## Agricultural spraying drone for hire

**Who and why**
- A rental firm hires spraying drones to growers for a few days at a time.
- Hirers are trained but not careful. Units land hard, get hosed down and go out again next morning.
- The firm wants one battery-powered multi-rotor drone that it can repair in its own depot.

**Goals**
- Carry 25 kg of liquid.
- Hover for at least 6 minutes with a full tank on one battery.
- Spray at least 2.4 L/min in all.
- One person makes it ready, or packs it, without tools.
- The battery is changed by hand at the field's edge.

**Limits**
- Empty, with its battery: no more than 35 kg, so two people can lift it.
- Packed, it stands in a trailer bay 1,450 mm wide, 1,300 mm long and 800 mm high.
- The battery must suit the firm's 51.8 V (14-cell) chargers.

**Loads and environment**
- Landings of up to 3 g on rough ground with a full tank.
- If one rotor stops, the rest must still lift the full weight for a landing.
- Crop chemicals, sun, dust and daily rinsing with a garden hose.

**Service**
- The parts that a bad landing usually damages come off with hand tools.

**Volume, cost and maker**
- 300 drones a year.
- Build cost of no more than €6,500 without battery and charger.
- The maker is a metal and plastics shop. It can't lay up carbon fibre, and it can't mould plastic round metal inserts.

## Design

## What the brief asks of the lift

I estimate 35 kg empty with the battery: 33.9 kg of pieces and 1.1 kg of leads and hoses. With 25 kg of liquid that makes 60 kg at take-off.

- Hover: 60 × 9.81 / 6 = 98 N a rotor.
- Full thrust: 184 N a rotor at 3,950 rpm (estimate), 1.9 times hover.
- Landing at 3 g with all four feet down: 60 × 9.81 × 3 / 4 = 441 N a leg.
- Handling: a hirer pushes a nozzle with 50 N. The motor mount's grip on the tube must be tested for that.

## Six rotors, and where they go in the trailer

| Choice | Taken | Alternative, and why it loses |
|---|---|---|
| Rotors | six of 926 mm | Four of 1,134 mm have the same disc area, but with one stopped the other three can't balance |
| Packing | arms fold down | Folded sideways, each motor lands on the next hinge: hinges are 497 mm apart and the motor is 513 mm from its own |
| Propeller | two pivoting blades | A rigid one reaches 463 mm each way; folded, it would meet its neighbours at 362 mm, and stood upright, the floor at 100 mm |
| Centre frame | two aluminium plates and six cast stubs | Moulded carbon is lighter, but the shop can't lay it up |
| Tank | rotomoulded | Blow moulding needs a dearer tool, which 300 tanks a year don't repay |

With one rotor stopped, I shut down the opposite one. The other four give 4 × 184 = 736 N against a weight of 589 N.

The rotor axes lie 1,010 mm from the centre, and so from each other. Neighbouring tips pass 84 mm apart. The fold is 497 mm out. The hanging arm then ends 31 mm above the floor, so a fold much further in would ground it.

## A joint that flight closes

The fold pin lies 32 mm below the tube's axis, so lift presses the two hinge faces together. Full thrust makes 184 N × 0.513 m = 94 N m. Even if the faces bore only at axis height, the 6 mm pin would carry 94 / 0.032 = 2.9 kN, or 52 MPa in double shear.

The latch has only to stop the arm from drooping when its rotor isn't lifting. An arm weighs about 2.2 kg, with its centre of mass some 0.45 m from the pin. On the latch, 59 mm above the pin, that makes 2.2 × 9.81 × 0.45 / 0.059 = 165 N, or 500 N at 3 g. A threaded collar would do, but it needs several turns and collects grit. I use a cam with a lever. Its eccentric slopes at 3.4°, below the friction angle of about 6°, so it locks itself.

## Arms and legs

The outer arm is a bought carbon tube, 40 by 37 mm. At its hinge clamp it sees 184 N × 0.449 m = 83 N m, or 49 MPa. The stub's round neck has 3 mm walls. At the 5 mm lead hole the net section carries 43 MPa, with about three times that at the hole's edge. The casting's fatigue there has still to be worked out.

Each leg is a 25 by 4 mm tube. At 3 g its foot load acts 315 mm out from the socket: 139 N m, or 115 MPa against a yield of about 275. If one skid takes the whole landing, its legs see 2 × 139 N m / 1,206 mm³ = 231 MPa. Walls of 2 mm would save 0.9 kg in all, but they would then see 361 MPa and bend.

## Direct drive

| | Needed | Given |
|---|---|---|
| Torque in hover | 3.8 N m | 4 N m rated |
| Torque at full thrust | 7.2 N m | 8.5 N m peak |
| Speed | 3,950 rpm | 100 rpm/V × 51.8 V = 5,180 rpm unloaded |
| Axial load | 184 N | the lower of two 6001 ball bearings |

The torques are estimates. A direct outrunner reaches them without a gearbox to seal against spray. A retainer on the shaft carries the thrust into the lower bearing.

At 3,950 rpm a 106 g blade pulls 0.106 × 0.198 × 414² = 3.6 kN on its pivot. A steel sleeve, held at both ends between hub and top bar, takes it, at 3,600 / (2 × 84 mm²) = 21 MPa in shear. The blade carries 70 MPa beside its bore (estimate); its fatigue and creep must be tested before release.

## A tank without through-holes for fixings

Inserts can't be moulded in. The tank therefore has blind sockets, and knurled inserts are set into them hot. Full, and with the battery on it, the tank weighs about 36 kg. Ten M5 inserts hang it from two sheet hangers, at 36 × 9.81 / 10 = 35 N each for every g. Their pull-out from HDPE, new and after long loading, is to be tested. The holes over the inserts are oversize, because the moulding's spacing scatters; captive washers cover them.

The battery slides under a lip at the rear. Its foot drops into a recess in the tank, and a strap holds it down.

## Materials and processes

| Pieces | Material | Process, and what it asks |
|---|---|---|
| Canopy, lower shell | ASA | injection moulded; 3° draft closes the arm openings without slides |
| Tank | HDPE | rotomoulded, 3 mm wall, rounded edges |
| Stubs | A356-T6 | investment cast; the inside narrows outward so the core draws at the root |
| Centre plates | 6061-T6 | laser cut |
| Hub, top bar | 6061-T6 | laser cut, then milled |
| Hangers, brace | 5052-H32 | laser cut and folded |
| Hinge halves | 6061-T6 | milled from one shared extrusion |
| Motor mount, controller lid | 6061-T6 | extruded, then milled |
| Latch cam, leg sockets, antenna clamps | 6061-T6 | milled |
| Legs, skids | 6061-T6 | tube, sawn; legs bent in T4, then aged to T6 |
| Motor base, bell, nozzle socket | 6061-T6 | turned |
| Hinge pin, motor shaft | 420 stainless | turned, hardened, ground |
| Motor yoke | S235 | turned from tube |
| Blades | PPS-GF40 | injection moulded, one tool for each hand |
| Collars; seals and blade holders | EPDM; foam | moulded; cut from sheet |
| Blade sleeves, bearing spacers, shaft retainers | 303 stainless | turned |
| Lamp covers; canopy trim | PC; resin | injection moulded; printed |
| Circuit boards | FR4 | etched and soldered |

Bought: battery, stators, magnets, bearings, tubes, pump, nozzles, radar, camera, avionics and fittings.

## Power and liquid across the fold

Hover takes 8.3 kW / 51.8 V = 160 A. Two 25 mm² leads feed a board between the plates, with an 80 A fuse for each arm. The arm's power leads cross the fold 23 mm above the pin, so folding needs 23 × π/2 = 36 mm more lead. Two loose turns inside the tube store it.

Hoses run under the side and rear arms, sliding in clips, with their slack in a loop under the body. Four 110-02 tips pass 2.7 L/min at 2.2 bar, and the pump is rated at 5 L/min and 3.5 bar.

## Building and repairing it

1. Screw the stubs, with hinge halves and latches, and the leg sockets to the bottom plate.
2. Fit the power board and close the frame with the top plate.
3. Add lower shell, legs, hangers, skids and brace, then hang the fitted tank.
4. Pin on the finished arms, plug in their power leads and fit the propellers.
5. Add hoses, avionics, canopy and battery.

To change an arm, take off the canopy, unplug the leads and draw them out through the stub, free the hose, then pull a clip and a pin. A leg comes off with four bolts: one in each tee of its skid, and two in its socket.

## Check against the brief

| Target | Verdict |
|---|---|
| 25 kg of liquid | To be tested: thrust and the tank's 26 L are estimates |
| Hover 6 min | To be tested: 80% of 1,140 Wh at 8.3 kW gives 6.6 min |
| 2.4 L/min | To be tested: the tips pass 2.7 L/min if 2.2 bar reaches them |
| 35 kg empty | To be tested: 35 kg estimated, with no reserve; if the first drone weighs more, it has to lose mass |
| Trailer bay | Met: 1,302 × 1,163 × 722 mm in 1,450 × 1,300 × 800 mm |
| One person, no tools | Met: hand latches, pivoting blades, push-on foam holders |
| Battery by hand | Met: strap and plug |
| 51.8 V | Voltage met: 14 cells × 3.7 V = 51.8 V. Whether the firm's chargers fit the pack's plug and protection board must be asked |
| One rotor stopped | Lift suffices on paper for a short landing, above the motors' rated torque; control to be tested |
| 3 g landing | Not shown if one skid takes it all: its legs hold, at 231 MPa against about 275 away from their bolt holes, but those holes and the sockets with their screws have still to be worked out for 278 N m each, and the tees for 883 N. On all four feet, to be tested |
| Chemicals, sun, dust, rinsing | To be tested. The lower shell is open round the leg sockets, so a hose from below can wet the power board; it needs a coating, which isn't in the model yet |
| Hand-tool repair | Met for arms, legs and blades |
| €6,500 | Not costed; served by the rotomoulded tank, the shared hinge extrusion and shells without slides |
| 300 a year | Not shown: processes chosen for it, but the shop's hours aren't worked out |

The trade-off I accept:

- Aluminium in the frame costs mass that carbon would save.

Still open:

- The motor's hover torque has only 5% in hand, on an estimate. If it overheats in a hover with a full tank, it needs a longer stator.
- Emptying 25 L takes about 9 minutes. The drone gets lighter meanwhile, but whether one charge lasts needs a flight test.
- Blade flutter is estimated from 5,200 rpm and must be tested.
- The folded arms' 31 mm over the floor is little on rough ground: the legs must grow, or the firm must confirm that it packs on level ground.

The battery plug is the only hard isolator, and it sits inside the ring of rotors. Hirers must disarm from outside that ring and see all six stand still before they reach for the plug; that disarming stops every rotor has to be tested before release.

The model that follows still has sockets and tees that aren't sized for a landing on one skid. I won't release it until they are.

design.py (build123d, millimetres) builds the pieces and their assembly, and ends with product, the parts list, where each made piece names the folder of its shop programs. Part 1 of 4:

FILE: design.py
"""Six-rotor crop sprayer with down-folding arms. Millimetres and degrees.

Body pieces are drawn about the centre of the arm plane. Arm pieces are drawn with the arm open:
x outward from the body's centre, y across, z up. Motor pieces stand on the rotor axis, z from the tube's axis.
"""
import math
from functools import cache
from itertools import combinations

from build123d import *


# ---------------------------------------------------------------- axes
ARMS = 6
ARM_HEIGHT = 645  # arm plane over the floor
FOLD_X, FOLD_Z, FOLD_ANGLE = 497, -32, 90
ROTOR_X = 1010  # half the wheelbase
PIVOT_Y = 35  # blade pivots from the rotor axis
PARK_ANGLE = 2.5  # parked blades lean toward the tube
SIDE_ARMS, REAR_ARMS, FRONT_ARMS = (0, 3), (1, 2), (4, 5)
SPRAY_ARMS = (0, 1, 2, 3)
PITCH = {3: 0.5, 4: 0.7, 5: 0.8, 6: 1}
CLEAR = {3: 3.4, 4: 4.5, 5: 5.5, 6: 6.6}  # clearance holes; each screw that goes into a metal thread without a lock nut gets thread locker

# ---------------------------------------------------------------- shells
SHELL_WALL, SHELL_DRAFT, SHELL_CORNER = 2, 3, 10  # in the collars' notches, cavity and core shut on each other at this draft
SEAM_Z, SHELL_FLOOR_Z = -12, -34
SEAL_T, SEAL_GAP, SEAL_BAND = 1.5, 1, (0.2, 3.4)  # the foam strip in the seam is squeezed by a third
RIM_Z = SEAM_Z - SEAL_GAP
SIDE_FACE, SIDE_FACE_HALF = 186, 49  # the faces that the side stubs pass
SLANT_FACE, SLANT_FACE_HALF = 207, 57  # the faces that the front and rear stubs pass
SHELL_WAIST = (168, 70)
ROOF_Z, ROOF_R, ROOF_EDGE = 62, 1450, 5
SHOULDER = [(128, 60), (135, 52.5), (195, 41)]  # x, z of the step and slope over each side stub
SHOULDER_EDGE, SHOULDER_FOOT = 4, 2  # radii all round each shoulder, and at the foot of its step
SHIELD_HALF, SHIELD_TAIL_HALF, SHIELD_TIP, SHIELD_KNEE, SHIELD_TAIL = 92, 86, -153, -71, 120
SHIELD_BASE_Z, SHIELD_RISE, SHIELD_SLOPE = 57, 11, 1.5  # slope: run for each mm of rise
SHIELD_SCOOP_Y, SHIELD_SCOOP_R = 196, 78  # the shield's tail is scooped out in an arc
TRIM_T, TRIM_BLUNT = 3.5, 1.8  # both long edges are cut back to a land of 0.9
GILL_Y, GILL_X, GILL_W, GILL_DEPTH = (-28, 14, 54), (101, 126), 12, 1.5
LUG_W, LUG_T, LUG_TOP, LUG_SCREW_Z, LUG_GAP = 10, 3.4, 2, -4, 2  # lugs that the canopy is screwed to
RIB_HALF, RIB_FLANK, RIB_DRAFT = 3, 35, 1  # the canopy's ribs that bear on them have sloping flanks, and thin out above the lugs

# ---------------------------------------------------------------- centre frame
PLATE_T = 2
STUB_W, STUB_H, STUB_CORNER, STUB_CROWN = 64, 50, 7, 0.8
STUB_ROOT, STUB_TAPER, STUB_NECK, STUB_END = 96, 235, 388, 474
STUB_WALL, STUB_NECK_WALL, STUB_SEAT = 2, 3, 410  # the neck is machined from STUB_SEAT on
TUBE_D, TUBE_BORE = 40, 37
ROOT_SCREW_X, ROOT_SCREW_Y, ROOT_POST_W, ROOT_THREAD = (120, 144, 168), 35, 9, 12  # tapped posts run from plate to plate, and keep the stub square over its leg
SPIGOT_X, SPIGOT_D = (106, 168), 5  # two spigots set each stub on the bottom plate
COLLAR_NECK, COLLAR_LIP, COLLAR_LIP_T, COLLAR_GROOVE = 2.5, 5.5, 2.5, 4.5
COLLAR_SQUEEZE, COLLAR_STRETCH = 0.3, 0.2  # in the shells' notches, and on the stub
COLLAR_IN = 2.1  # the middle of its groove, from the shells' face at the seam

# ---------------------------------------------------------------- tank: corners (x, y, z) of its right half
TANK_WALL, TANK_EDGE, TANK_RIM, TANK_VALLEY = 3, 9, 6, 1
DECK_Z, WAIST_Z, SUMP_Z, PAD_Z = -200, -318, -480, -160
TANK_FRONT, DECK_FRONT = -268, -262
TANK_CORE = [(72, DECK_FRONT, DECK_Z), (118, -190, DECK_Z), (118, 150, DECK_Z), (66, 300, DECK_Z),
             (87, TANK_FRONT, WAIST_Z), (165, -208, WAIST_Z), (165, 120, WAIST_Z), (70, 306, WAIST_Z),
             (134, -200, -392), (83, -195, -441), (83, -40, -441), (40, -135, SUMP_Z), (40, -50, SUMP_Z)]
TANK_WING = [(156.5, -156, DECK_Z - 12), (156.5, 156, DECK_Z - 12), (206, -163, -300), (206, 163, -300),
             (208, -164, WAIST_Z), (208, 164, WAIST_Z), (152, -150, -366), (152, 40, -366)]
PAD_X, PAD_FOOT_X, PAD_HALF, PAD_FOOT = (118, 151), (72, 163), 76, 144
HUMP_Z = -178  # the filler's seat
TANK_HUMP = [(62, 170, HUMP_Z), (52, 284, HUMP_Z), (96, 126, DECK_Z - 24), (62, 296, DECK_Z - 24)]
NECK_Y, NECK_D, NECK_PITCH, NECK_TOP, NECK_BORE = 226, 90, 3, -152, 76
KEY_HALF, KEY_Y, KEY_DEPTH, KEY_PLAY = 39, (-193, -151), 19, 1.4  # the recess for the battery's foot, which is near its front, and the room all round that foot
BAFFLE_HALF, BAFFLE_Y, BAFFLE_Z = 55, (0, 235), -236  # a pocket from below parts the liquid and leaves 26 litres under the deck, 25 and their air
DECK_GROOVE_X, DECK_GROOVE_END, DECK_GROOVE_DEPTH, DECK_STEP_DEPTH = (63, 99), -140, 24, 12
FLANK_GROOVE_Y, FLANK_GROOVE_W, FLANK_GROOVE_DEPTH = (-68, 120), 26, 7
PUMP_BAY_HALF, PUMP_BAY_Y, PUMP_BAY_Z = 60, -185, -326

# ---------------------------------------------------------------- blades: radius, chord, thickness, pitch angle, height of the leading edge
# A blade weighs 106 g and pulls 3.6 kN at 3,950 rpm: 70 MPa beside its bore and 63 in its shank; in hover, 37 and 47. It flutters from 5,200 rpm.
# The shank's sections lie in the line of the pull, which therefore bends it little.
BLADE_ROOT_D, BLADE_ROOT_T, BLADE_BORE, BLADE_LAND = 36, 12, 12.2, 0.8
BLADE_GROOVE_R, BLADE_WEB = (10.1, 14.4), 3.2  # the root is cored out and the shank kept under 4.5 thick
SHANK_X = (20, 70)  # the flat shank blends into the aerofoil
BLADE_FOIL = ((0.06, 0.7, 0.7), (0.18, 0.98, 0.98), (0.35, 0.98, 1), (0.6, 0.72, 1), (0.82, 0.3, 0.88))  # share of the chord; thickness there in the aerofoil and in the shank
BLADE_ROWS = [(20, 33, 4.3, 0, 0), (40, 41, 4.3, 5, 2), (65, 53, 4.4, 11, 4), (100, 63, 4.4, 17, 5), (140, 65, 4.4, 18, 5),
              (200, 59, 4.2, 14, 3), (280, 47, 3.6, 10, 1), (355, 35, 2.8, 8, 0), (400, 25, 2.2, 7, -0.5), (416, 20, 2, 6, -2), (428, 14, 1.6, 6, -5)]

# ---------------------------------------------------------------- plates and what they carry
PLATE_REACH, PLATE_LOBE_HALF, PLATE_WAIST, SOCKET_LOBE_REACH, SOCKET_LOBE_HALF = 177, 42, 142, 192, 46
LEAD_SLOT_X, LEAD_SLOT_L, LEAD_SLOT_W = 66, 40, 28  # two fingers reach each arm's plug through these
WINDOW_R, WINDOW_D = 100, 30
BOARD_T, POWER_BOARD_T, POWER_BOARD_FLAT, POWER_BOARD_POST_R, STANDOFF_H = 1.6, 2.4, 63, 55, 8
FEED_X, FEED_PITCH, FEED_PIN_HOLE, FEED_TAB, FEED_TAB_SLOT = 50, 10.9, 3.8, (9.4, 9.45), (1.4, 0.6)  # pins and fixing tabs of the AMASS XT90PW
PUMP_FEED, MODULE_FEED, AUX_PITCH = (40, 90), (52, 210), 5  # radius and heading; AMASS XT30 pins
MAIN_LEAD_X, MAIN_LEAD_D, MAIN_LEAD_HOLE = 8, 11, 7.5  # 25 mm2 in silicone
GROMMET_AT, GROMMET_HOLE, GROMMET_BORE = ((0, 0), (0, 75)), 32, 26
MANIFOLD_Y, MANIFOLD_SCREW_Y = 37.5, 11
LINK_ANTENNA_AT, LINK_ANTENNA_L, LINK_STUD = (148, 70), 80, 9  # the radio's antennas hang from the lower shell, clear of the plates

# ---------------------------------------------------------------- landing gear: the front right leg
LEG_D, LEG_WALL, LEG_BEND_R = 25, 4, 50
LEG_ON_ARM = (ROOT_SCREW_X[2], 28)
LEG_X, LEG_Y = (LEG_ON_ARM[0] / 2 + LEG_ON_ARM[1] * math.sqrt(3) / 2, LEG_ON_ARM[1] / 2 - LEG_ON_ARM[0] * math.sqrt(3) / 2)
LEG_KNEE_Z, LEG_ANKLE = -119, (262, -382, -530)
SKID_X, SKID_HALF, SKID_WALL, SKID_CAP_D = 299, 416, 1.5, 34
SKID_Z = SKID_CAP_D / 2 - ARM_HEIGHT
TEE_D, TEE_HALF, TEE_BRANCH, TEE_BOLT = 32, 21, 52, 36
SOCKET_FLANGE_T, SOCKET_D, SOCKET_FLAT, SOCKET_END, SOCKET_BOLT_Z = 5, 38, 17, -78, (-48, -68)
SHELL_SCREW_ON_ARM = (151, 0)
HANGER_T, HANGER_R, HANGER_TOP, HANGER_FOOT_HALF, HANGER_FOOT_X = 2.5, 2.5, -38, 106, 147
HANGER_SCREW_X, HANGER_SCREW_Y = 136, [29 * k for k in range(-2, 3)]
STRAP_W, STRAP_T, STRAP_Y, STRAP_Z, STRAP_SLOT = 25, 1.5, -65, -136, 4  # over the battery's centre of mass
BRACE_T, BRACE_R, BRACE_Y, BRACE_FLANGE_Y, BRACE_Z = 2, 2, 110, 88, (-40, -146, -184)  # top, foot of the flanges and bottom of the brace between the hangers
BRACE_SCREW_Y, BRACE_SCREW_Z, BRACE_NOTCH_HALF = 96, (-48, -92, -136), 72  # hoses and leads pass through its notch
BRACE_LIP_HALF, BRACE_LIP_Y, BRACE_LIP_Z, BUFFER_AT, BUFFER_STEM = 66, 73, -99, (45, -170), 8  # the battery goes under its lip and against two buffers

# ---------------------------------------------------------------- on the tank
# No fixing pierces the tank: each insert is set hot into a blind moulded socket, and the wall runs on unbroken behind it.
INSERT_PROUD, INSERT_L, INSERT_DEPTH, INSERT_WALL, INSERT_END_R = 1, 11, 13, 2.5, 2.5
TANK_CLEAR = {4: 6, 5: 7}  # holes over the inserts, whose spacing the moulding holds to 1.8; the screws' captive washers cover them
CAPTIVE_WASHER = {4: (9, 0.8), 5: (10, 1)}  # across and thick, as ISO 7089
BATTERY_W, BATTERY_H, BATTERY_FRONT, BATTERY_BACK, BATTERY_TILT = 174, 101, -215, 85, 4.7
RADAR_Z, RADAR_SCREW, RADAR_W, RADAR_T = -257, 34, 66, 18
PUMP_Y, PUMP_PORT_Z, PUMP_SCREW_X, PUMP_SCREW_Z = -222, -431, 39, (-360, -390)
OUTLET_Y, OUTLET_HOLE, FLOAT_Y, FLOAT_HOLE = -80, 26, -115, 22
PORT_WALL, PORT_BOSS_T, PORT_GASKET_T, PORT_SQUEEZE, PORT_PITCH = 3, 5, 1.5, 0.3, 1.5  # spin-welded bosses, M20 and M16
METER_Y, METER_AXIS, METER_TOP, METER_PORT, METER_OUT_X, METER_SCREW = -160, 22, 34, 28, 8, (20, 13)  # the flow meter on the sump's front slope
LEAD_LANES, LEAD_OFF, LEAD_CLIP_X = ((21, 3), (25, 3), (29.5, 3.5), (34, 3), (39, 4.5)), 5, 10  # x and diameter of the leads round the tank
CAMERA_Z, CAMERA_W, CAMERA_H, CAMERA_T, CAMERA_SCREW_X, CAMERA_LAMP_X = 7, 100, 32, 24, 30, 34

# ---------------------------------------------------------------- fold and latch
HINGE_D, HINGE_FLAT, HINGE_VOID, KEEL_HALF, LUG_R, POST_HALF, POST_TOP = 46, 22.5, 34, 18, 8, 6, 30
FLANGE_R, VOID_CHAMFER = 9, 1.5  # each half ends in a square flange; the leads slide over its chamfer
JOINT_X, FIXED_START, OUTER_END, TUBE_START = 493, 416, 561, 502
EYE_R, HEEL_Z, HEEL_PAD_X = 8, -54, (475, 487)  # the heel stops the hanging arm on a pad, between the cheeks of the fork
FORK_START, FORK_HALF, CHEEK_HALF, TONGUE_HALF, PIN_D, PIN_PLAY, BUSH_D, CLIP_PLAY = 476, 9.1, 17.5, 8, 6, 0.03, 8, 0.2
EAR_HALF, EAR_Z, EAR_SCREW_Z, EAR_L, EAR_SCREW_IN, SLIT = 8, -30.5, -26.2, 33, (7, 26), 1.5
FIXED_BOLT_X, OUTER_BOLT_X, FIXED_SAW_X, OUTER_SAW_X = 453, 527, 452, 536
RELIEF_L, RELIEF_DEPTH, RELIEF_R = 1.2, 0.15, 0.5  # under the heads of hinge pin and motor shaft
SAW_D, SAW_DROP = 40, 6.5  # the slitting saw, and its axis under the ears
LATCH_X, POST_START, TAB_BACK, TAB_TOP = 484, 473, 499.5, 29.6
CAM_T, CAM_HUB_R, CAM_R, CAM_BORE, CAM_SKIRT, CAM_SECTOR = 7.3, 11, 18.5, 8, 6, 52
CAM_GRIP_R, CAM_THROW, CAM_LEAD = 15.2, 0.9, 1.4  # an eccentric of 3.4 degrees: it locks itself, and 25 degrees of lever take up 0.4
LEVER_L, LEVER_W, LEVER_T, LATCH_TIGHT, LATCH_OPEN = 28, 6, 4.4, -25, 125
STOP_R, STOP_PIN_D, STOP_PIN_L, STOP_GROOVE = 6.5, 2.5, 8, 3  # a pin on the post runs in a groove under the cam
DETENT_R, DETENT_D, DETENT_AT, PLUNGER_D, PLUNGER_L, BALL_D = 7.5, 2.2, (0, -12, -24), 4, 9, 3  # a ball clicks into dimples from where the cam grips

# ---------------------------------------------------------------- motor mount
MOUNT_D, MOUNT_START, MOUNT_END, MOUNT_WEB_HALF, WITNESS_D = 45, -44, 47, 15, 3
BOX_START, BOX_HALF, BOX_Z, BOX_FLOOR, BOX_TOP, BOX_WALL, BOX_CORNER = -84, 31, 22.5, 25, 43, 2.5, 8
MOUNT_EAR_HALF, MOUNT_EAR_Z, MOUNT_EAR_X, MOUNT_SCREW_X, MOUNT_SCREW_Z = 9, -34, (-36, 35), (-29.5, 0, 29.5), -27.5  # the clamp screws are tightened to 0.6 N m
MOTOR_SCREW, LID_SCREW = (18, 26.5), (-78, 25)
CABLE_SLOT_X, CABLE_SLOT_W, LOCATING_X = (8, 34), 18, 41
ESC_X, ESC_HALF, ESC_SCREW, ESC_PAD_T = (-72, 43.5), 21, (-4, 11.5), 1
ESC_WING_X, ESC_WING_HALF = (-66, -31), 27.5  # the board is wider beside its bridge
ESC_FEED_X, ESC_SIGNAL_X, ESC_LAMP_X, FEED_Y, FEED_HOLE = 27, 12.5, 19, 4, 3.75  # where the leads reach the controller board
FEED_Z, SIGNAL_Z, LAMP_LEAD = -9, -4.5, 8  # where they lie in the tube
STUB_GRIP_X, LEAD_COIL_X, LEAD_GRIP_X = 466, (545, 775), 790  # between two plugs they make two loose turns, which take up 35 mm when the arm opens
LID_T, FIN_TOP, FIN_END, FIN_T, FIN_PITCH, FINS = 3, 54, -56, 2, 7.5, 6
NOZZLE_SCREW, PHASE_HOLE, PHASE_PIN_D, PHASE_PIN_Z = (14.5, 5), 6, 3.6, 31
NOZZLE_CLEAR = 4.2  # the nozzle socket spans the mount's slit, and its holes leave the ears room to close

# ---------------------------------------------------------------- motor
MOTOR_D, BASE_Z, BASE_FOOT_R, BASE_TOP, BASE_RIM_Z = 104, BOX_TOP + LID_T, 37, 54, 52
VENTS, VENT_R, VENT_W = 20, (39, 48), 8
BEARING_D, BEARING_W, INNER_RING_D, BEARING_Z, SHAFT_D = 28, 8, 17.1, (53, 68), 12  # 6001 on a k5 journal
BEARING_SPRING_H = 0.5  # the lower bearing is held in a K7 seat; the upper slides in an H7 seat, on a wave washer
STATOR_D, STATOR_BORE, STATOR_Z, SLOTS, POLES, AIR_GAP = 96, 36, (60, 76), 36, 42, 0.4
YOKE_BORE, YOKE_Z, BELL_TOP, PILOT_D = 101, (55, 81), 84, 18
BELL_RECESS_R, BELL_WEB = (21, 48.5), 2.5
HUB_T, HUB_D, HUB_ARM_W, HUB_SCREW, HUB_SINK_D, HUB_SINK = 8, 44, 24, 11, 8, 4.4  # four M4 on a 31 circle, sunk
SLEEVE_D, SLEEVE_L, SLEEVE_HEAD_D, SLEEVE_SEAT = 12, 14, 15, 1.5  # the blade turns on a tapped steel sleeve that is pressed through the hub and seated in the bar
WASHER_T, BAR_T, BAR_W, BAR_RIB_W, BAR_RIB_H = 0.5, 4, 24, 16, 1.5
LAG_STOP_D, LAG_CORE_D = 30, 24  # a lagging blade meets this buffer between hub and bar
BLADE_SPRING_H = SLEEVE_L - BLADE_ROOT_T - 2 * WASHER_T  # as fitted; 2.5 when free
BLADE_Z = BELL_TOP + HUB_T + WASHER_T + BLADE_ROOT_T / 2

# ---------------------------------------------------------------- along the arm
HOLDER_X, HOLDER_T, HOLDER_GRIP, HOLDER_MOUTH = 655, 25, 36, 32  # closed-cell EVA of 150 kg/m3, modulus 4 MPa
HOLDER_SIDE = [(34, -37), (38, 20), (48, 55), (56, 80), (58, 106), (36, 122)]  # y, z
HOLDER_BLADE_SLOT, HOLDER_EYE = (102, 22, 95), (76, 19, 53)  # length, width, height
ANTENNA_STUD = 8.5
ANTENNA_X, CLAMP_L, CLAMP_TOP, CLAMP_EAR_Z, CLAMP_GAP, ANTENNA_TOP = 396, 14, 29, -30, 3.4, 77
HOSE_Z, CLIP_X, CLIP_L, REDUCER_X = -36, (412, 724), 6, (879, 919)
CLIP_EYE, CLIP_WALL = 10, 1.5  # the 8 mm hose runs free in this eye, also when it is swollen or dirty
LAMP_D, LAMP_H, LAMP_SPIGOT, LAMP_WALL, LAMP_TAB, LAMP_BOARD_D = 41, 22, 12, 2, 36, 33.6
STEM_D, STEM_Z, STEM_SLOT_Z, SOCKET_TIP_Z, VALVE_Z, NOZZLE_Z = 16, (-44, -140), -94, -81, -155, (-186, -226)


X, Y, Z = Vector(1, 0, 0), Vector(0, 1, 0), Vector(0, 0, 1)
ON_BASE = (Align.CENTER, Align.CENTER, Align.MIN)


# ================================================================ small tools
def sin(a):
    return math.sin(math.radians(a))


def cos(a):
    return math.cos(math.radians(a))


def tan(a):
    return math.tan(math.radians(a))


def turned(x, y, a):
    return x * cos(a) - y * sin(a), x * sin(a) + y * cos(a)


def both_sides(half):
    """An outline from its right half, which runs from front to rear."""
    return [*half, *[(-x, y) for x, y in reversed(half) if x]]


def inset_outline(points, by):
    """An anticlockwise outline with each side moved inward."""
    out = []
    for a, b, c in zip([points[-1], *points], points, [*points[1:], points[0]]):
        n, m = [Vector(p[1] - q[1], q[0] - p[0]).normalized() for p, q in ((a, b), (b, c))]
        shift = (n + m) * (by / (1 + n.dot(m)))
        out.append((b[0] + shift.X, b[1] + shift.Y))
    return out


def outline(points, radius=0.0, plane=Plane.XY):
    """A polygon with rounded corners; a point's third number is its own radius."""
    with BuildSketch() as sketch:
        with BuildLine():
            Polyline(*[p[:2] for p in points], close=True)
        make_face()
        for p in points:
            if r := p[2] if len(p) > 2 else radius:
                fillet(sketch.vertices().sort_by_distance((*p[:2], 0))[0], r)
    face = sketch.face()
    return plane * (face if face.normal_at().Z > 0 else -face)


def eased_outline(points, by, radius, plane):
    """A rounded outline moved inward, its arcs staying concentric."""
    convex = [(b[0] - a[0]) * (c[1] - b[1]) > (b[1] - a[1]) * (c[0] - b[0]) for a, b, c in zip([points[-1], *points], points, [*points[1:], points[0]])]
    return outline([(*p, radius - by if out else radius + by) for p, out in zip(inset_outline(points, by), convex)], plane=plane)


def level(z):
    return Plane.XY.offset(z)


def station(x):
    """The plane across the arm at x: sketches are in (y, z)."""
    return Plane.YZ.offset(x)


def side_view(y):
    """The plane along the arm at y: sketches are in (x, z), and extrude toward -y."""
    return Plane.XZ.offset(-y)


def rod(d, at, along, length, mode=Mode.ADD):
    """A round boss on the piece in hand."""
    add(Solid.make_cylinder(d / 2, length, Plane(at, z_dir=along)), mode=mode)


def bore(d, at, along, depth):
    rod(d, at, along, depth, Mode.SUBTRACT)


def countersink(d, at, along):
    """A 90 degree mouth of d at the start of a hole."""
    add(Solid.make_cone(d / 2, 0, d / 2, Plane(at, z_dir=along)), mode=Mode.SUBTRACT)


def tapped(d, at, along, depth):
    """A blind thread at its major diameter, with three pitches of tap drill under it."""
    bore(d, at, along, depth)
    bore(d - PITCH[d], at, along, depth + 3 * PITCH[d])


def block(x0, x1, y0, y1, z0, z1, mode=Mode.ADD):
    add(Solid.make_box(x1 - x0, y1 - y0, z1 - z0, Plane((x0, y0, z0))), mode=mode)


def rectangle(x0, x1, y0, y1):
    return [(x0, y0), (x1, y0), (x1, y1), (x0, y1)]


def revolved(profile):
    """A round piece about z from its (radius, z) corners."""
    section = outline(profile, plane=Plane.XZ)
    with BuildPart() as piece:
        revolve(section, Axis.Z)
    return piece.part


def sleeve(inner, outer, z0, z1):
    return revolved(rectangle(inner / 2, outer / 2, z0, z1))


def facets(corners, radius, inset=0.0):
    """The convex, faceted body over these corners, all its edges rounded."""
    points, planes = [Vector(c) for c in corners], {}
    for a, b, c in combinations(points, 3):
        if (n := (b - a).cross(c - a)).length > 1:
            for way in (n.normalized(), -n.normalized()):
                if all(way.dot(p - a) < 1e-6 for p in points):
                    planes[tuple(round(v, 4) + 0.0 for v in way)] = Plane(a - way * radius, z_dir=way)
    body = Solid.make_box(2000, 2000, 2000, Plane((-1000, -1000, -1000)))
    for plane in planes.values():
        body = body.split(plane, Keep.BOTTOM)
    return body.offset_3d(None, radius - inset, kind=Kind.ARC)


def creases(shape, angle=1.5):
    """The edges at which two faces meet at more than this angle."""
    beside = {}
    for face in shape.faces():
        for edge in face.edges():
            beside.setdefault(edge, []).append(face)
    return [e for e, faces in beside.items() if len(faces) == 2 and e.length > 0.001 and faces[0].normal_at(e @ 0.5).get_angle(faces[1].normal_at(e @ 0.5)) > angle]


def across(half):
    return [(s * x, y, z) for x, y, z in half for s in (1, -1)]


# ================================================================ shells
def shell_outline():
    near, far = turned(SLANT_FACE, -SLANT_FACE_HALF, 60), turned(SLANT_FACE, SLANT_FACE_HALF, 60)
    quarter = [(SIDE_FACE, SIDE_FACE_HALF), SHELL_WAIST, near, far]
    return both_sides([*[(x, -y) for x, y in reversed(quarter)], *quarter])


def shell_section(z, inset):
    return eased_outline(shell_outline(), inset + abs(z - SEAM_Z) * tan(SHELL_DRAFT), SHELL_CORNER, level(z))


def dome(top, inset):
    """All that lies under the roof's sphere."""
    r, reach = ROOF_R - inset, 260
    centre = top - ROOF_R
    with BuildPart() as under:
        with BuildSketch(Plane.XZ):
            with BuildLine():
                RadiusArc((0, centre + r), (reach, centre + math.sqrt(r * r - reach * reach)), r)
                Polyline((reach, centre + math.sqrt(r * r - reach * reach)), (reach, -60), (0, -60), (0, centre + r))
            make_face()
        revolve(axis=Axis.Z)
    return under.part.rotate(Axis.Z, 90)


@cache
def shield_flanks(inset):
    """The sloping sides of the raised shield."""
    base = both_sides([(0, SHIELD_TIP), (SHIELD_HALF, SHIELD_KNEE), (SHIELD_TAIL_HALF, SHIELD_TAIL + 22)])
    run = inset * math.hypot(1, SHIELD_SLOPE)
    sections = [outline(inset_outline(base, run + (z - SHIELD_BASE_Z) * SHIELD_SLOPE), 14 - run, level(z)) for z in (40, 78)]
    with BuildPart() as flanks:
        loft(sections, ruled=True)
    return flanks.part


@cache
def canopy_body(inset=0.0):
    radii = [SHIELD_SCOOP_R + inset * math.hypot(1, SHIELD_SLOPE) + (z - SHIELD_BASE_Z) * SHIELD_SLOPE for z in (38, 80)]
    scoop = Solid.make_cone(*radii, 42, Plane((0, SHIELD_SCOOP_Y, 38), x_dir=Y, z_dir=Z))
    roof, shield = dome(ROOF_Z, inset), (shield_flanks(inset) - scoop) & dome(ROOF_Z + SHIELD_RISE, inset)
    rim = shell_section(SEAM_Z, inset)
    (x0, z0), (x1, z1), (x2, z2) = SHOULDER
    slope = inset_outline([(x0, z0), (x1, z1), (x2, z2), (x2, 80), (x0, 80)], -inset)
    slope[1] = (*slope[1], SHOULDER_FOOT + inset)
    slopes = [outline([(s * x, *rest) for x, *rest in slope], plane=side_view(250)) for s in (1, -1)]
    gills = []
    for s in (1, -1):
        for y in GILL_Y:
            floor = ROOF_Z - (sum(GILL_X) ** 2 / 4 + y * y) / (2 * ROOF_R) - GILL_DEPTH - inset
            place = Pos(s * sum(GILL_X) / 2, y, floor) * Rot(0, s * 4.5, 0) * Rot(0, 0, s * 8)
            half_x, half_y = (GILL_X[1] - GILL_X[0]) / 2 - 2 + inset / 2, GILL_W / 2 - 2 + inset / 2
            gills.append([place * outline([(a * (half_x + g), b * (half_y + g)) for a, b in ((-1, -1), (1, -1), (1, 1), (-1, 1))], plane=level(g)) for g in (0, 6)])
    with BuildPart() as body:
        extrude(rim, ROOF_Z + 5 - SEAM_Z, taper=SHELL_DRAFT)
        add(roof, mode=Mode.INTERSECT)
        crown = body.faces().filter_by(GeomType.SPHERE)[0]
        fillet(crown.outer_wire().edges(), ROOF_EDGE - inset)
        extrude(slopes, 500, mode=Mode.SUBTRACT)
        fillet([e for e in creases(body.part, 60) if e.center().Z > 0], SHOULDER_EDGE - inset)
        add(shield)
        for gill in gills:
            loft(gill, ruled=True, mode=Mode.SUBTRACT)
    return body.part


@cache
def tray_body(inset=0.0):
    rim = -shell_section(RIM_Z, inset)
    with BuildPart() as body:
        extrude(rim, RIM_Z - SHELL_FLOOR_Z - inset, taper=SHELL_DRAFT)
        fillet(body.faces().sort_by(Axis.Z)[0].edges(), 3.5 - inset)
    return body.part


def shell_face(arm):
    return SIDE_FACE if arm in SIDE_ARMS else SLANT_FACE


@cache
def make_chevron_trim():
    outer, inner, roof, top = shield_flanks(-TRIM_T), shield_flanks(0), dome(ROOF_Z, 0), dome(ROOF_Z + SHIELD_RISE, 0.3)
    with BuildPart() as trim:
        add(outer)
        add(top, mode=Mode.INTERSECT)
        add([inner, roof], mode=Mode.SUBTRACT)
        split(bisect_by=side_view(SHIELD_TAIL))
        chamfer(creases(trim.part, 135), TRIM_BLUNT)
    return trim.part


# ================================================================ stub
def stub_section(x, w, h, corner, blend=0.0, d=TUBE_D):
    """A crowned, round-cornered box, or that much of the way to a circle of d."""
    flat_y, flat_z = w / 2 - STUB_CROWN - corner, h / 2 - corner
    box = [(w / 2, 0), (w / 2 - STUB_CROWN, flat_z), (flat_y + corner * cos(45), flat_z + corner * sin(45)), (flat_y, h / 2), (0, h / 2)]
    quarter = [(y + (d / 2 * cos(a) - y) * blend, z + (d / 2 * sin(a) - z) * blend) for (y, z), a in zip(box, (0, 26, 42, 58, 90))]
    half = quarter[:-1] + [(-y, z) for y, z in quarter[:0:-1]]
    ring = [Vector(x, y, z) for y, z in half + [(-y, -z) for y, z in half]]
    edges = []
    for k in range(1, 16, 2):
        a, b, c = ring[k], ring[(k + 1) % 16], ring[(k + 2) % 16]
        edges.append(Edge.make_line(a, c) if (b - a).cross(c - a).length < 1e-6 else Edge.make_three_point_arc(a, b, c))
    return Face(Wire(edges))


def stub_blend():
    """Stations of the taper, and how far each has gone from box to circle."""
    return [(STUB_TAPER + (STUB_NECK - STUB_TAPER) * k / 6, b) for k, b in enumerate((0, 0.09, 0.27, 0.49, 0.71, 0.89, 1))]


@cache
def stub_body():
    root = stub_section(STUB_ROOT, STUB_W, STUB_H, STUB_CORNER)
    neck = [stub_section(x, STUB_W, STUB_H, STUB_CORNER, b) for x, b in stub_blend()]
    half, tip = ROOT_POST_W / 2, ROOT_SCREW_Y + ROOT_POST_W / 2
    posts = [outline(rectangle(x - half, x + half, -tip, tip), half - 0.5, level(-STUB_H / 2)) for x in ROOT_SCREW_X]
    with BuildPart() as body:
        extrude(root, STUB_TAPER - STUB_ROOT, dir=(1, 0, 0))
        loft(neck)
        with BuildSketch(station(STUB_NECK)):
            Circle(TUBE_D / 2)
        extrude(amount=STUB_END - STUB_NECK)
        extrude(posts, STUB_H, dir=Z)
        for x in SPIGOT_X:
            add(Solid.make_cone(SPIGOT_D / 2, SPIGOT_D / 2 - 0.1, PLATE_T - 0.2, Plane((x, 0, -STUB_H / 2), z_dir=-Z)))
    return body.part


@cache
def stub_core(past=1):
    def room(x, blend=0.0):
        return stub_section(x, STUB_W - 2 * STUB_WALL, STUB_H - 2 * STUB_WALL, STUB_CORNER - STUB_WALL, blend, TUBE_D - 2 * STUB_NECK_WALL)

    root, neck = room(STUB_ROOT - past), [room(x, b) for x, b in stub_blend()]
    with BuildPart() as core:
        extrude(root, STUB_TAPER - STUB_ROOT + past, dir=X)
        loft(neck)
        rod(TUBE_D - 2 * STUB_NECK_WALL, (STUB_NECK, 0, 0), X, STUB_END + past - STUB_NECK)
    return core.part


# ================================================================ blade
def blade_edges(row, hand):
    """The leading and the trailing edge at one row."""
    x, chord, _, pitch, z = row
    return Vector(x, hand * chord / 2, z), Vector(x, -hand * chord / 2, z - chord * tan(pitch))


def blade_section(row, hand):
    nose, tail = blade_edges(row, hand)
    land, belly = Vector(0, 0, BLADE_LAND / 2), row[2] - BLADE_LAND
    flat = min(max((SHANK_X[1] - row[0]) / (SHANK_X[1] - SHANK_X[0]), 0), 1)
    shape = [(f, foil + (shank - foil) * flat) for f, foil, shank in BLADE_FOIL]
    share = 0.8 - 0.3 * flat
    back = [nose + (tail - nose) * f + land + Vector(0, 0, belly * t * share) for f, t in shape]
    face = [nose + (tail - nose) * f - land - Vector(0, 0, belly * t * (1 - share)) for f, t in shape]
    steps = [0, *[f for f, _ in shape], 1]
    return Face(Wire([Edge.make_spline([nose + land, *back, tail + land], parameters=steps), Edge.make_line(tail + land, tail - land),
                      Edge.make_spline([nose - land, *face, tail - land], parameters=steps), Edge.make_line(nose - land, nose + land)]))


def blade_rows():
    return [(8, 25, *BLADE_ROWS[0][2:]), *BLADE_ROWS]


# ================================================================ tank
def taper(top, foot):
    """The corners of a tapered pad between two rectangles (x0, x1, y0, y1, z)."""
    return [(x, y, r[4]) for r in (top, foot) for x in r[:2] for y in r[2:4]]


def battery_key():
    return taper((-KEY_HALF - 3, KEY_HALF + 3, KEY_Y[0] - 3, KEY_Y[1] + 3, DECK_Z + 20), (-KEY_HALF, KEY_HALF, *KEY_Y, DECK_Z - KEY_DEPTH))


def baffle():
    return taper((-BAFFLE_HALF + 3, BAFFLE_HALF - 3, *BAFFLE_Y, BAFFLE_Z), (-BAFFLE_HALF - 5, BAFFLE_HALF + 5, BAFFLE_Y[0] - 8, BAFFLE_Y[1] + 8, SUMP_Z - 20))


@cache
def tank_body(inset=0.0):
    def mirrored(corners):
        return [corners, [(-x, y, z) for x, y, z in corners]]

    pads = mirrored(taper((*PAD_X, -PAD_HALF, PAD_HALF, PAD_Z), (*PAD_FOOT_X, -PAD_FOOT, PAD_FOOT, DECK_Z - 30)))
    hump = across(TANK_HUMP)
    bodies = [facets(c, TANK_EDGE, inset) for c in (across(TANK_CORE), across(TANK_WING), hump)] + [facets(c, 6, inset) for c in pads]
    x0, x1 = DECK_GROOVE_X
    grooves = mirrored(taper((x0 - 3, x1 + 3, TANK_FRONT - 30, DECK_GROOVE_END, DECK_Z + 20), (x0 + 2, x1 - 2, TANK_FRONT - 30, DECK_GROOVE_END - 30, DECK_Z - DECK_GROOVE_DEPTH)))
    grooves += mirrored(taper((x0 + 12, x1 + 40, TANK_FRONT - 30, DECK_GROOVE_END - 22, DECK_Z + 20), (x0 + 16, x1 + 38, TANK_FRONT - 30, DECK_GROOVE_END - 42, DECK_Z - DECK_STEP_DEPTH)))
    (xa, _, za), (xb, _, zb) = TANK_WING[0], TANK_WING[2]
    for y in FLANK_GROOVE_Y:
        half, deep = FLANK_GROOVE_W / 2, FLANK_GROOVE_DEPTH
        floor = [(xa + 9.5, za - 6), (xb - 2 * deep - 2, zb + 12)]
        grooves += mirrored([(x + out, y + s * (half + out / 6 - 3), z) for x, z in floor for out in (0, 40) for s in (1, -1)])
    bay = taper((-PUMP_BAY_HALF, PUMP_BAY_HALF, TANK_FRONT - 40, PUMP_BAY_Y, PUMP_BAY_Z), (-PUMP_BAY_HALF - 5, PUMP_BAY_HALF + 5, TANK_FRONT - 40, PUMP_BAY_Y, SUMP_Z - 20))
    dents = [facets(c, 6, -inset) for c in (*grooves, bay, battery_key())] + [facets(baffle(), 12, -inset)]
    with BuildPart() as body:
        add(bodies)
        fillet(creases(body.part), TANK_VALLEY + inset)
        add(dents, mode=Mode.SUBTRACT)
        fillet(creases(body.part), TANK_RIM - inset)
    return body.part


# ================================================================ made pieces: body
def nose_plane():
    """The canopy's front face at the camera, looking outward."""
    y = turned(SLANT_FACE, SLANT_FACE_HALF, 60)[1] - (CAMERA_Z - SEAM_Z) * tan(SHELL_DRAFT)
    return Plane((0, -y, CAMERA_Z), x_dir=X, z_dir=(0, -cos(SHELL_DRAFT), sin(SHELL_DRAFT)))


def lug_planes():
    """The canopy's outside at its four screws, looking outward."""
    a, b = Vector(SHELL_WAIST), Vector(turned(SLANT_FACE, -SLANT_FACE_HALF, 60))
    out = (b - a).cross(Z).normalized()
    at = (a + b) / 2 - out * (LUG_SCREW_Z - SEAM_Z) * tan(SHELL_DRAFT)
    way = out * cos(SHELL_DRAFT) + Z * sin(SHELL_DRAFT)
    return [Plane((s * at.X, t * at.Y, LUG_SCREW_Z), x_dir=(-t * way.Y, s * way.X, 0), z_dir=(s * way.X, t * way.Y, way.Z)) for s in (1, -1) for t in (1, -1)]


@cache
def stub_notches(side):
    """The openings for the collars, above (1) or below (-1) the seam."""
    half, end = STUB_W / 2 + COLLAR_NECK, side * (STUB_H / 2 + COLLAR_NECK)
    lean = abs(end - SEAM_Z) * tan(1)
    shape = [(-half, SEAM_Z - side), (half, SEAM_Z - side), (half - lean, end, STUB_CORNER + 2), (lean - half, end, STUB_CORNER + 2)]
    faces = [Rot(0, 0, 60 * k) * outline(shape, plane=station(shell_face(k) - 7)) for k in range(ARMS)]
    return [Solid.extrude(f, Vector(turned(12, 0, 60 * k))) for k, f in enumerate(faces)]


def lug_frame(p, z):
    """Level, on the inside of the wall at the seam behind a screw: x points outward."""
    out = Vector(p.z_dir.X, p.z_dir.Y).normalized()
    return Plane(Vector(p.origin.X, p.origin.Y, z) + out * ((LUG_SCREW_Z - SEAM_Z) * tan(SHELL_DRAFT) - SHELL_WALL), x_dir=out, z_dir=Z)


@cache
def canopy_room():
    """The inside of the canopy, with a rib behind each screw that bears on the lower shell's lug."""
    inner, foot = canopy_body(SHELL_WALL), RIB_HALF + (LUG_GAP + 1) / tan(RIB_FLANK)
    section = [(-LUG_GAP, -RIB_HALF), (1, -foot), (1, foot), (-LUG_GAP, RIB_HALF)]
    lean = lambda z: (min(z, LUG_TOP) - SEAM_Z) * tan(SHELL_DRAFT) + max(z - LUG_TOP, 0) * tan(RIB_DRAFT)
    ribs = [[outline([(x - lean(z), y) for x, y in section], plane=lug_frame(p, z)) for z in (RIM_Z, LUG_TOP, ROOF_Z)] for p in lug_planes()]
    with BuildPart() as room:
        add(inner)
        for rib in ribs:
            loft(rib, ruled=True, mode=Mode.SUBTRACT)
    return room.part


@cache
def canopy_moulding():
    outer, inner, notches = canopy_body(), canopy_room(), stub_notches(1)
    with BuildPart() as canopy:
        add(outer)
        add([inner, *notches], mode=Mode.SUBTRACT)
    return canopy.part


def canopy_holes():
    """Diameter, start and direction of each hole that is drilled after moulding."""
    nose = nose_plane()
    holes = [(d, nose.from_local_coords((x, 0, 0)), -nose.z_dir) for d, x in ((CLEAR[3], -CAMERA_SCREW_X), (CLEAR[3], CAMERA_SCREW_X), (8, 0))]
    return holes + [(CLEAR[3], p.origin, -p.z_dir) for p in lug_planes()]


@cache
def make_canopy():
    moulding = canopy_moulding()
    with BuildPart() as canopy:
        add(moulding)
        for d, at, along in canopy_holes():
            bore(d, at - along, along, SHELL_WALL + LUG_GAP + 2)
    return canopy.part


def four_corners(x, y):
    return [(s * x, t * y) for s, t in ((1, 1), (-1, 1), (-1, -1), (1, -1))]


def link_antennas():
    return [(s * LINK_ANTENNA_AT[0], LINK_ANTENNA_AT[1]) for s in (1, -1)]


def tray_openings():
    """Diameter and place of each hole in the lower shell's floor."""
    return ([(SOCKET_D + 2, p) for p in four_corners(LEG_X, LEG_Y)] + [(CLEAR[4], p) for p in four_corners(*turned(*SHELL_SCREW_ON_ARM, -60))]
            + [(GROMMET_HOLE, p) for p in GROMMET_AT] + [(CLEAR[6], p) for p in link_antennas()])


@cache
def tray_fittings():
    """Four lugs for the canopy's screws and two bosses for the manifold's."""
    floor, lugs = SHELL_FLOOR_Z + SHELL_WALL - 0.5, []
    for p in lug_planes():
        face = -LUG_GAP - 0.03
        back = face - LUG_T - (LUG_SCREW_Z - SEAM_Z) * tan(SHELL_DRAFT)
        rows = ((floor, face + (SEAM_Z - floor) * tan(0.6)), (SEAM_Z, face), (LUG_TOP, face - (LUG_TOP - SEAM_Z) * tan(SHELL_DRAFT)))
        sections = [outline(rectangle(back - (LUG_SCREW_Z - z) * tan(0.6), x, -w, w), plane=lug_frame(p, z)) for z, x in rows for w in [LUG_W / 2 + (LUG_TOP - z) * tan(0.6)]]
        lugs.append(Solid.make_loft([f.outer_wire() for f in sections], ruled=True))
    bosses = [Solid.make_cone(3.3, 3.2, UNDERSIDE - 0.3 - floor, Plane((0, MANIFOLD_Y + s * MANIFOLD_SCREW_Y, floor))) for s in (1, -1)]
    return lugs + bosses


def manifold_pilots():
    """The cored holes for the manifold's thread-forming screws."""
    return [Solid.make_cone(1.12, 1.2, UNDERSIDE - SHELL_FLOOR_Z, Plane((0, MANIFOLD_Y + s * MANIFOLD_SCREW_Y, SHELL_FLOOR_Z))) for s in (1, -1)]


@cache
def tray_moulding():
    outer, inner, notches, fittings = tray_body(), tray_body(SHELL_WALL), stub_notches(-1), tray_fittings()
    with BuildPart() as tray:
        add(outer)
        add([inner, *notches], mode=Mode.SUBTRACT)
        add(fittings)
        add(manifold_pilots(), mode=Mode.SUBTRACT)
        for d, (x, y) in tray_openings():
            bore(d, (x, y, SHELL_FLOOR_Z - 1), Z, SHELL_WALL + 2)
    return tray.part


def tray_holes():
    """Holes in the lugs for heat-set M3 inserts, drilled after moulding."""
    return [(4, p.origin - p.z_dir * (SHELL_WALL + LUG_GAP), -p.z_dir) for p in lug_planes()]


@cache
def make_lower_shell():
    moulding = tray_moulding()
    with BuildPart() as tray:
        add(moulding)
        for d, at, along in tray_holes():
            bore(d, at - along, along, 9)
    return tray.part


def seam_seal(heading):
    """The length of foam strip between two collars."""
    outer, inner = (Pos(0, 0, -SEAM_Z) * shell_section(SEAM_Z, by) for by in SEAL_BAND)
    with BuildSketch() as band:
        add(outer)
        add(inner, mode=Mode.SUBTRACT)
        with PolarLocations(SIDE_FACE, ARMS):
            Rectangle(80, STUB_W + 2 * COLLAR_NECK, mode=Mode.SUBTRACT)
    with BuildPart() as seal:
        extrude(band.faces().sort_by_distance((*turned(SIDE_FACE, 0, heading), 0))[0], SEAL_T, dir=Z)
    return seal.part


@cache
def make_side_seal():
    return seam_seal(30)


@cache
def make_end_seal():
    return seam_seal(90)


def root_screws():
    return [(x, s * ROOT_SCREW_Y) for x in ROOT_SCREW_X for s in (1, -1)]


def plate_outline(lower):
    corners = []
    for k in range(ARMS):
        reach = SOCKET_LOBE_REACH if lower and k not in SIDE_ARMS else PLATE_REACH
        half = SOCKET_LOBE_HALF if reach > PLATE_REACH else PLATE_LOBE_HALF
        corners += [(*turned(reach, -half, 60 * k), 6), (*turned(reach, half, 60 * k), 6), (*turned(PLATE_WAIST, 0, 60 * k + 30), 30)]
    return outline(corners)


def board_posts():
    return [turned(POWER_BOARD_POST_R, 0, a) for a in (30, 150, 270)]


@cache
def make_top_plate():
    blank = plate_outline(False)
    with BuildPart() as plate:
        with BuildSketch():
            add(blank)
            with PolarLocations(0, ARMS):
                with Locations(*root_screws()):
                    Circle(CLEAR[4] / 2, mode=Mode.SUBTRACT)
                with Locations((LEAD_SLOT_X, 0)):
                    SlotOverall(LEAD_SLOT_L, LEAD_SLOT_W, mode=Mode.SUBTRACT)
            with Locations(*[turned(WINDOW_R, 0, a) for a in (30, 150)]):
                Circle(WINDOW_D / 2, mode=Mode.SUBTRACT)
            with Locations(GROMMET_AT[1]):
                Circle(GROMMET_BORE / 2, mode=Mode.SUBTRACT)
            with Locations(turned(MODULE_FEED[0], 0, MODULE_FEED[1])):
                Circle(6, mode=Mode.SUBTRACT)
        extrude(amount=PLATE_T)
    return plate.part


@cache
def make_bottom_plate():
    blank = plate_outline(True)
    with BuildPart() as plate:
        with BuildSketch():
            add(blank)
            with PolarLocations(0, ARMS):
                with Locations(*root_screws()):
                    Circle(CLEAR[4] / 2, mode=Mode.SUBTRACT)
                with Locations((SPIGOT_X[1], 0)):
                    Circle(SPIGOT_D / 2 + 0.1, mode=Mode.SUBTRACT)
                with Locations((SPIGOT_X[0], 0)):
                    SlotOverall(SPIGOT_D + 1.4, SPIGOT_D + 0.2, mode=Mode.SUBTRACT)
            with Locations(*[turned(WINDOW_R, 0, a) for a in (30, 150, 210, 270, 330)]):
                Circle(WINDOW_D / 2, mode=Mode.SUBTRACT)
            with Locations(*GROMMET_AT):
                Circle(GROMMET_HOLE / 2, mode=Mode.SUBTRACT)
            with Locations(*board_posts()):
                Circle(2.1, mode=Mode.SUBTRACT)  # self-clinching M3 standoff
        extrude(amount=PLATE_T)
    return plate.part


def stub_holes():
    """For the hinge's cross bolt and the antenna's lead."""
    return [(4.1, Vector(FIXED_BOLT_X, TUBE_D / 2, 0), -Y, TUBE_D + 1), (5, Vector(ANTENNA_X, 0, TUBE_D / 2), -Z, 7)]


@cache
def make_stub():
    outer, core = stub_body(), stub_core()
    with BuildPart() as stub:
        add(outer)
        chamfer(stub.faces().sort_by(Axis.X)[-1].edges(), 0.6)
        add(core, mode=Mode.SUBTRACT)
        for d, at, along, depth in stub_holes():
            bore(d, at - along, along, depth + 1)
        for x, y in root_screws():
            tapped(4, (x, y, -STUB_H / 2), Z, ROOT_THREAD)
            tapped(4, (x, y, STUB_H / 2), -Z, ROOT_THREAD)
    return stub.part


def collar_section(x, by):
    return stub_section(x, STUB_W + 2 * by, STUB_H + 2 * by, STUB_CORNER + by)


@cache
def collar_body():
    lip, half = COLLAR_LIP_T, COLLAR_GROOVE / 2
    y, z, r = (v + COLLAR_NECK + COLLAR_SQUEEZE for v in (STUB_W / 2, STUB_H / 2, STUB_CORNER - 0.5))
    neck = outline([(y - 0.3, -z, r), (y, 0), (y - 0.6, z, r), (0.6 - y, z, r), (-y, 0), (0.3 - y, -z, r)], plane=station(-half))
    with BuildPart() as collar:
        extrude(neck, 2 * half, dir=X)
        for x, by in ((-half - lip, COLLAR_LIP - 1.5), (half, COLLAR_LIP)):
            extrude(collar_section(x, by), lip, dir=X)
    return collar.part

@cache
def make_collar():
    ring = collar_body()
    with BuildPart() as collar:
        add(ring)
        extrude(collar_section(-10, -COLLAR_STRETCH), 20, dir=X, mode=Mode.SUBTRACT)
    return collar.part


# ================================================================ made pieces: landing gear and tank
UNDERSIDE = -STUB_H / 2 - PLATE_T
LEG_TOP = UNDERSIDE - SOCKET_FLANGE_T


def leg_corners(hand):
    """The centre line of the front right (1) or front left (-1) leg."""
    ankle, skid = Vector(LEG_ANKLE), Vector(SKID_X, LEG_ANKLE[1], SKID_Z)
    foot = skid + (ankle - skid).normalized() * (LEG_D / 2 + 3)
    return [Vector(hand * p.X, p.Y, p.Z) for p in (Vector(LEG_X, LEG_Y, LEG_TOP), Vector(LEG_X, LEG_Y, LEG_KNEE_Z), ankle, foot)]


def tee_plane(hand):
    """On the skid's axis, z up the leg."""
    *_, ankle, foot = leg_corners(hand)
    return Plane((hand * SKID_X, LEG_ANKLE[1], SKID_Z), x_dir=Y, z_dir=ankle - foot)


def leg_holes(hand):
    tee = tee_plane(hand)
    return ([(5.1, Vector(hand * LEG_X + LEG_D / 2, LEG_Y, z), -X) for z in SOCKET_BOLT_Z]
            + [(4.1, tee.from_local_coords((0, LEG_D / 2, TEE_BOLT)), -tee.y_dir)])


def leg(hand):
    corners = leg_corners(hand)
    with BuildPart() as tube:
        with BuildLine():
            FilletPolyline(*corners, radius=LEG_BEND_R)
        with BuildSketch(Plane(corners[0], z_dir=-Z)):
            Circle(LEG_D / 2)
            Circle(LEG_D / 2 - LEG_WALL, mode=Mode.SUBTRACT)
        sweep()
        for d, at, along in leg_holes(hand):
            bore(d, at - along, along, LEG_D + 2)
    return tube.part


@cache
def make_right_leg():
    return leg(1)


@cache
def make_left_leg():
    return leg(-1)


def socket_screws():
    return [turned(x, y, -60) for x, y in root_screws() if x > ROOT_SCREW_X[0]]


def socket_flange():
    (x, y), (x0, x1), side = LEG_ON_ARM, ROOT_SCREW_X[1:], ROOT_SCREW_Y + 8
    corners = [(x0 - 8, -side, 8), (x1 + 8, -side, 8), (x + 22, y - 8, 10), (x + 22, y + 21, 19), (x - 14, y + 21, 12), (x0 - 8, side, 8)]
    return outline([(*turned(a, b, -60), r) for a, b, r in corners], plane=level(LEG_TOP))


@cache
def make_right_leg_socket():
    flange = socket_flange()
    with BuildPart() as socket:
        extrude(flange, SOCKET_FLANGE_T)
        with BuildSketch(level(SOCKET_END)):
            with Locations((LEG_X, LEG_Y)):
                Circle(SOCKET_D / 2)
                Rectangle(2 * SOCKET_FLAT, SOCKET_D + 2, mode=Mode.INTERSECT)
        extrude(amount=LEG_TOP - SOCKET_END)
        bore(LEG_D + 0.2, (LEG_X, LEG_Y, SOCKET_END), Z, LEG_TOP - SOCKET_END)
        add(Solid.make_cone(LEG_D / 2 + 0.7, LEG_D / 2, 0.7, Plane((LEG_X, LEG_Y, SOCKET_END))), mode=Mode.SUBTRACT)
        for x, y in socket_screws():
            bore(CLEAR[4], (x, y, LEG_TOP), Z, SOCKET_FLANGE_T)
            countersink(9, (x, y, LEG_TOP), Z)
        bore(4, (*turned(*SHELL_SCREW_ON_ARM, -60), LEG_TOP), Z, SOCKET_FLANGE_T)
        for z in SOCKET_BOLT_Z:
            bore(5.1, (LEG_X + SOCKET_D, LEG_Y, z), -X, 2 * SOCKET_D)
    return socket.part


@cache
def make_left_leg_socket():
    right = make_right_leg_socket()
    with BuildPart() as socket:
        add(right)
        mirror(about=Plane.YZ, mode=Mode.REPLACE)
    return socket.part


@cache
def make_skid():
    with BuildPart() as skid:
        with BuildSketch(side_view(0)):
            Circle(LEG_D / 2)
            Circle(LEG_D / 2 - SKID_WALL, mode=Mode.SUBTRACT)
        extrude(amount=SKID_HALF, both=True)
        for s in (1, -1):
            bore(4.1, (-LEG_D, s * LEG_ANKLE[1], 0), X, 2 * LEG_D)
    return skid.part


HANGER_X, HANGER_FOOT_Z = LEG_X + SOCKET_FLAT, PAD_Z + INSERT_PROUD


def hanger_web(bottom):
    """The hanger's upright face in (y, z), down to bottom. It is the same at both ends, so it goes on either side."""
    end, waist = -LEG_Y + 12, BRACE_Z[1]
    web = outline([(-HANGER_FOOT_HALF, bottom), (HANGER_FOOT_HALF, bottom), (HANGER_FOOT_HALF, waist, 5), (end, SOCKET_END - 2, 8), (end, HANGER_TOP, 6),
                   (16, HANGER_TOP, 3), (10, HANGER_TOP - 12, 5), (-10, HANGER_TOP - 12, 5), (-16, HANGER_TOP, 3), (-end, HANGER_TOP, 6), (-end, SOCKET_END - 2, 8), (-HANGER_FOOT_HALF, waist, 5)])
    windows = [outline([(s * y, z) for y, z in ((10, -64), (82, -58), (82, -120), (10, -120))], 8) for s in (1, -1)]
    with BuildSketch() as face:
        add(web)
        add(windows, mode=Mode.SUBTRACT)
        with Locations(*[(s * y, z) for y, heights in ((LEG_Y, SOCKET_BOLT_Z), (BRACE_SCREW_Y, BRACE_SCREW_Z)) for s in (1, -1) for z in heights]):
            Circle(CLEAR[5] / 2, mode=Mode.SUBTRACT)
        with Locations((STRAP_Y, STRAP_Z + STRAP_T / 2), (-STRAP_Y, STRAP_Z + STRAP_T / 2)):
            Rectangle(STRAP_W + 1, STRAP_SLOT, align=(Align.CENTER, Align.MAX), mode=Mode.SUBTRACT)
    return face.face()


@cache
def make_tank_hanger():
    outer = HANGER_R + HANGER_T
    web = station(HANGER_X) * hanger_web(HANGER_FOOT_Z + outer)
    with BuildPart() as hanger:
        extrude(web, HANGER_T, dir=X)
        with BuildSketch(side_view(0)):
            with Locations((HANGER_X + outer, HANGER_FOOT_Z + outer)):
                Circle(outer)
                Circle(HANGER_R, mode=Mode.SUBTRACT)
                Rectangle(outer, outer, align=Align.MAX, mode=Mode.INTERSECT)
        extrude(amount=HANGER_FOOT_HALF, both=True)
        block(HANGER_X + outer, HANGER_FOOT_X, -HANGER_FOOT_HALF, HANGER_FOOT_HALF, HANGER_FOOT_Z, HANGER_FOOT_Z + HANGER_T)
        for y in HANGER_SCREW_Y:
            bore(TANK_CLEAR[5], (HANGER_SCREW_X, y, HANGER_FOOT_Z), Z, HANGER_T)
    return hanger.part


def brace_web(side, lip):
    """The brace's upright face in (x, z), out to side at its flanges and up to lip at its lip."""
    (top, foot, bottom), relief = BRACE_Z, BRACE_LIP_Z - BRACE_R - 3
    half = [(60, bottom, 8), (HANGER_X - 12, foot, 5), (side, foot), (side, top), (BRACE_NOTCH_HALF, top, 6), (BRACE_NOTCH_HALF, relief, 2), (BRACE_LIP_HALF, relief, 2), (BRACE_LIP_HALF, lip)]
    web = outline([*half, *[(-p[0], *p[1:]) for p in reversed(half)]])
    windows = [outline([(s * x, z) for x, z in ((8, -116), (96, -116), (72, -150), (8, -150))], 6) for s in (1, -1)]
    with BuildSketch() as face:
        add(web)
        add(windows, mode=Mode.SUBTRACT)
        with Locations(*[(s * BUFFER_AT[0], BUFFER_AT[1]) for s in (1, -1)]):
            Circle(BUFFER_STEM / 2, mode=Mode.SUBTRACT)
    return face.face()


def bend(plane, length):
    """A quarter turn of the brace's sheet, from the plane's x to its y."""
    with BuildPart() as corner:
        with BuildSketch(plane):
            Circle(BRACE_R + BRACE_T)
            Circle(BRACE_R, mode=Mode.SUBTRACT)
            Rectangle(BRACE_R + BRACE_T, BRACE_R + BRACE_T, align=Align.MIN, mode=Mode.INTERSECT)
        extrude(amount=length / 2, both=True)
    return corner.part


@cache
def make_tank_brace():
    """It stands across the two hangers and takes the tank's side load in its plane."""
    outer, (top, foot, _) = BRACE_R + BRACE_T, BRACE_Z
    x, y, z = HANGER_X - outer, BRACE_Y - outer, BRACE_LIP_Z - BRACE_R
    web = side_view(BRACE_Y) * brace_web(x, z)
    bends = [bend(Plane((s * x, y, (top + foot) / 2), x_dir=X * s, z_dir=Z * s), top - foot) for s in (1, -1)] + [bend(Plane((0, y, z), x_dir=Y, z_dir=X), 2 * BRACE_LIP_HALF)]
    with BuildPart() as brace:
        extrude(web, BRACE_T, dir=-Y)
        add(bends)
        block(-BRACE_LIP_HALF, BRACE_LIP_HALF, BRACE_LIP_Y, y, BRACE_LIP_Z, BRACE_LIP_Z + BRACE_T)
        for s in (1, -1):
            block(*sorted((s * HANGER_X, s * (HANGER_X - BRACE_T))), BRACE_FLANGE_Y, y, foot, top)
            for height in BRACE_SCREW_Z:
                bore(CLEAR[5], (s * HANGER_X, BRACE_SCREW_Y, height), -X * s, BRACE_T)
    return brace.part


def radar_plane():
    """The tank's front face at the radar, looking outward."""
    up = Vector(0, DECK_FRONT - TANK_FRONT, DECK_Z - WAIST_Z)
    return Plane(Vector(0, TANK_FRONT, WAIST_Z) + up * ((RADAR_Z - WAIST_Z) / up.Z), x_dir=X, z_dir=X.cross(up))


def tank_face(a, b, share):
    """A place on the middle of the facet that runs from corner a down or forward to corner b, looking outward."""
    a, b = (Vector(0, *TANK_CORE[k][1:]) for k in (a, b))
    return Plane(a + (b - a) * share, x_dir=X, z_dir=X.cross(b - a))


def meter_plane():
    front, back = TANK_CORE[9][1], TANK_CORE[11][1]
    return tank_face(11, 9, (METER_Y - back) / (front - back))


def meter_screws():
    return [(s * METER_SCREW[0], s * METER_SCREW[1]) for s in (1, -1)]


def lead_clip_planes():
    """One on the tank's back, and one on its belly at each end of the baffle."""
    return [tank_face(3, 7, 0.4), tank_face(7, 12, 0.1), tank_face(7, 12, 0.93)]
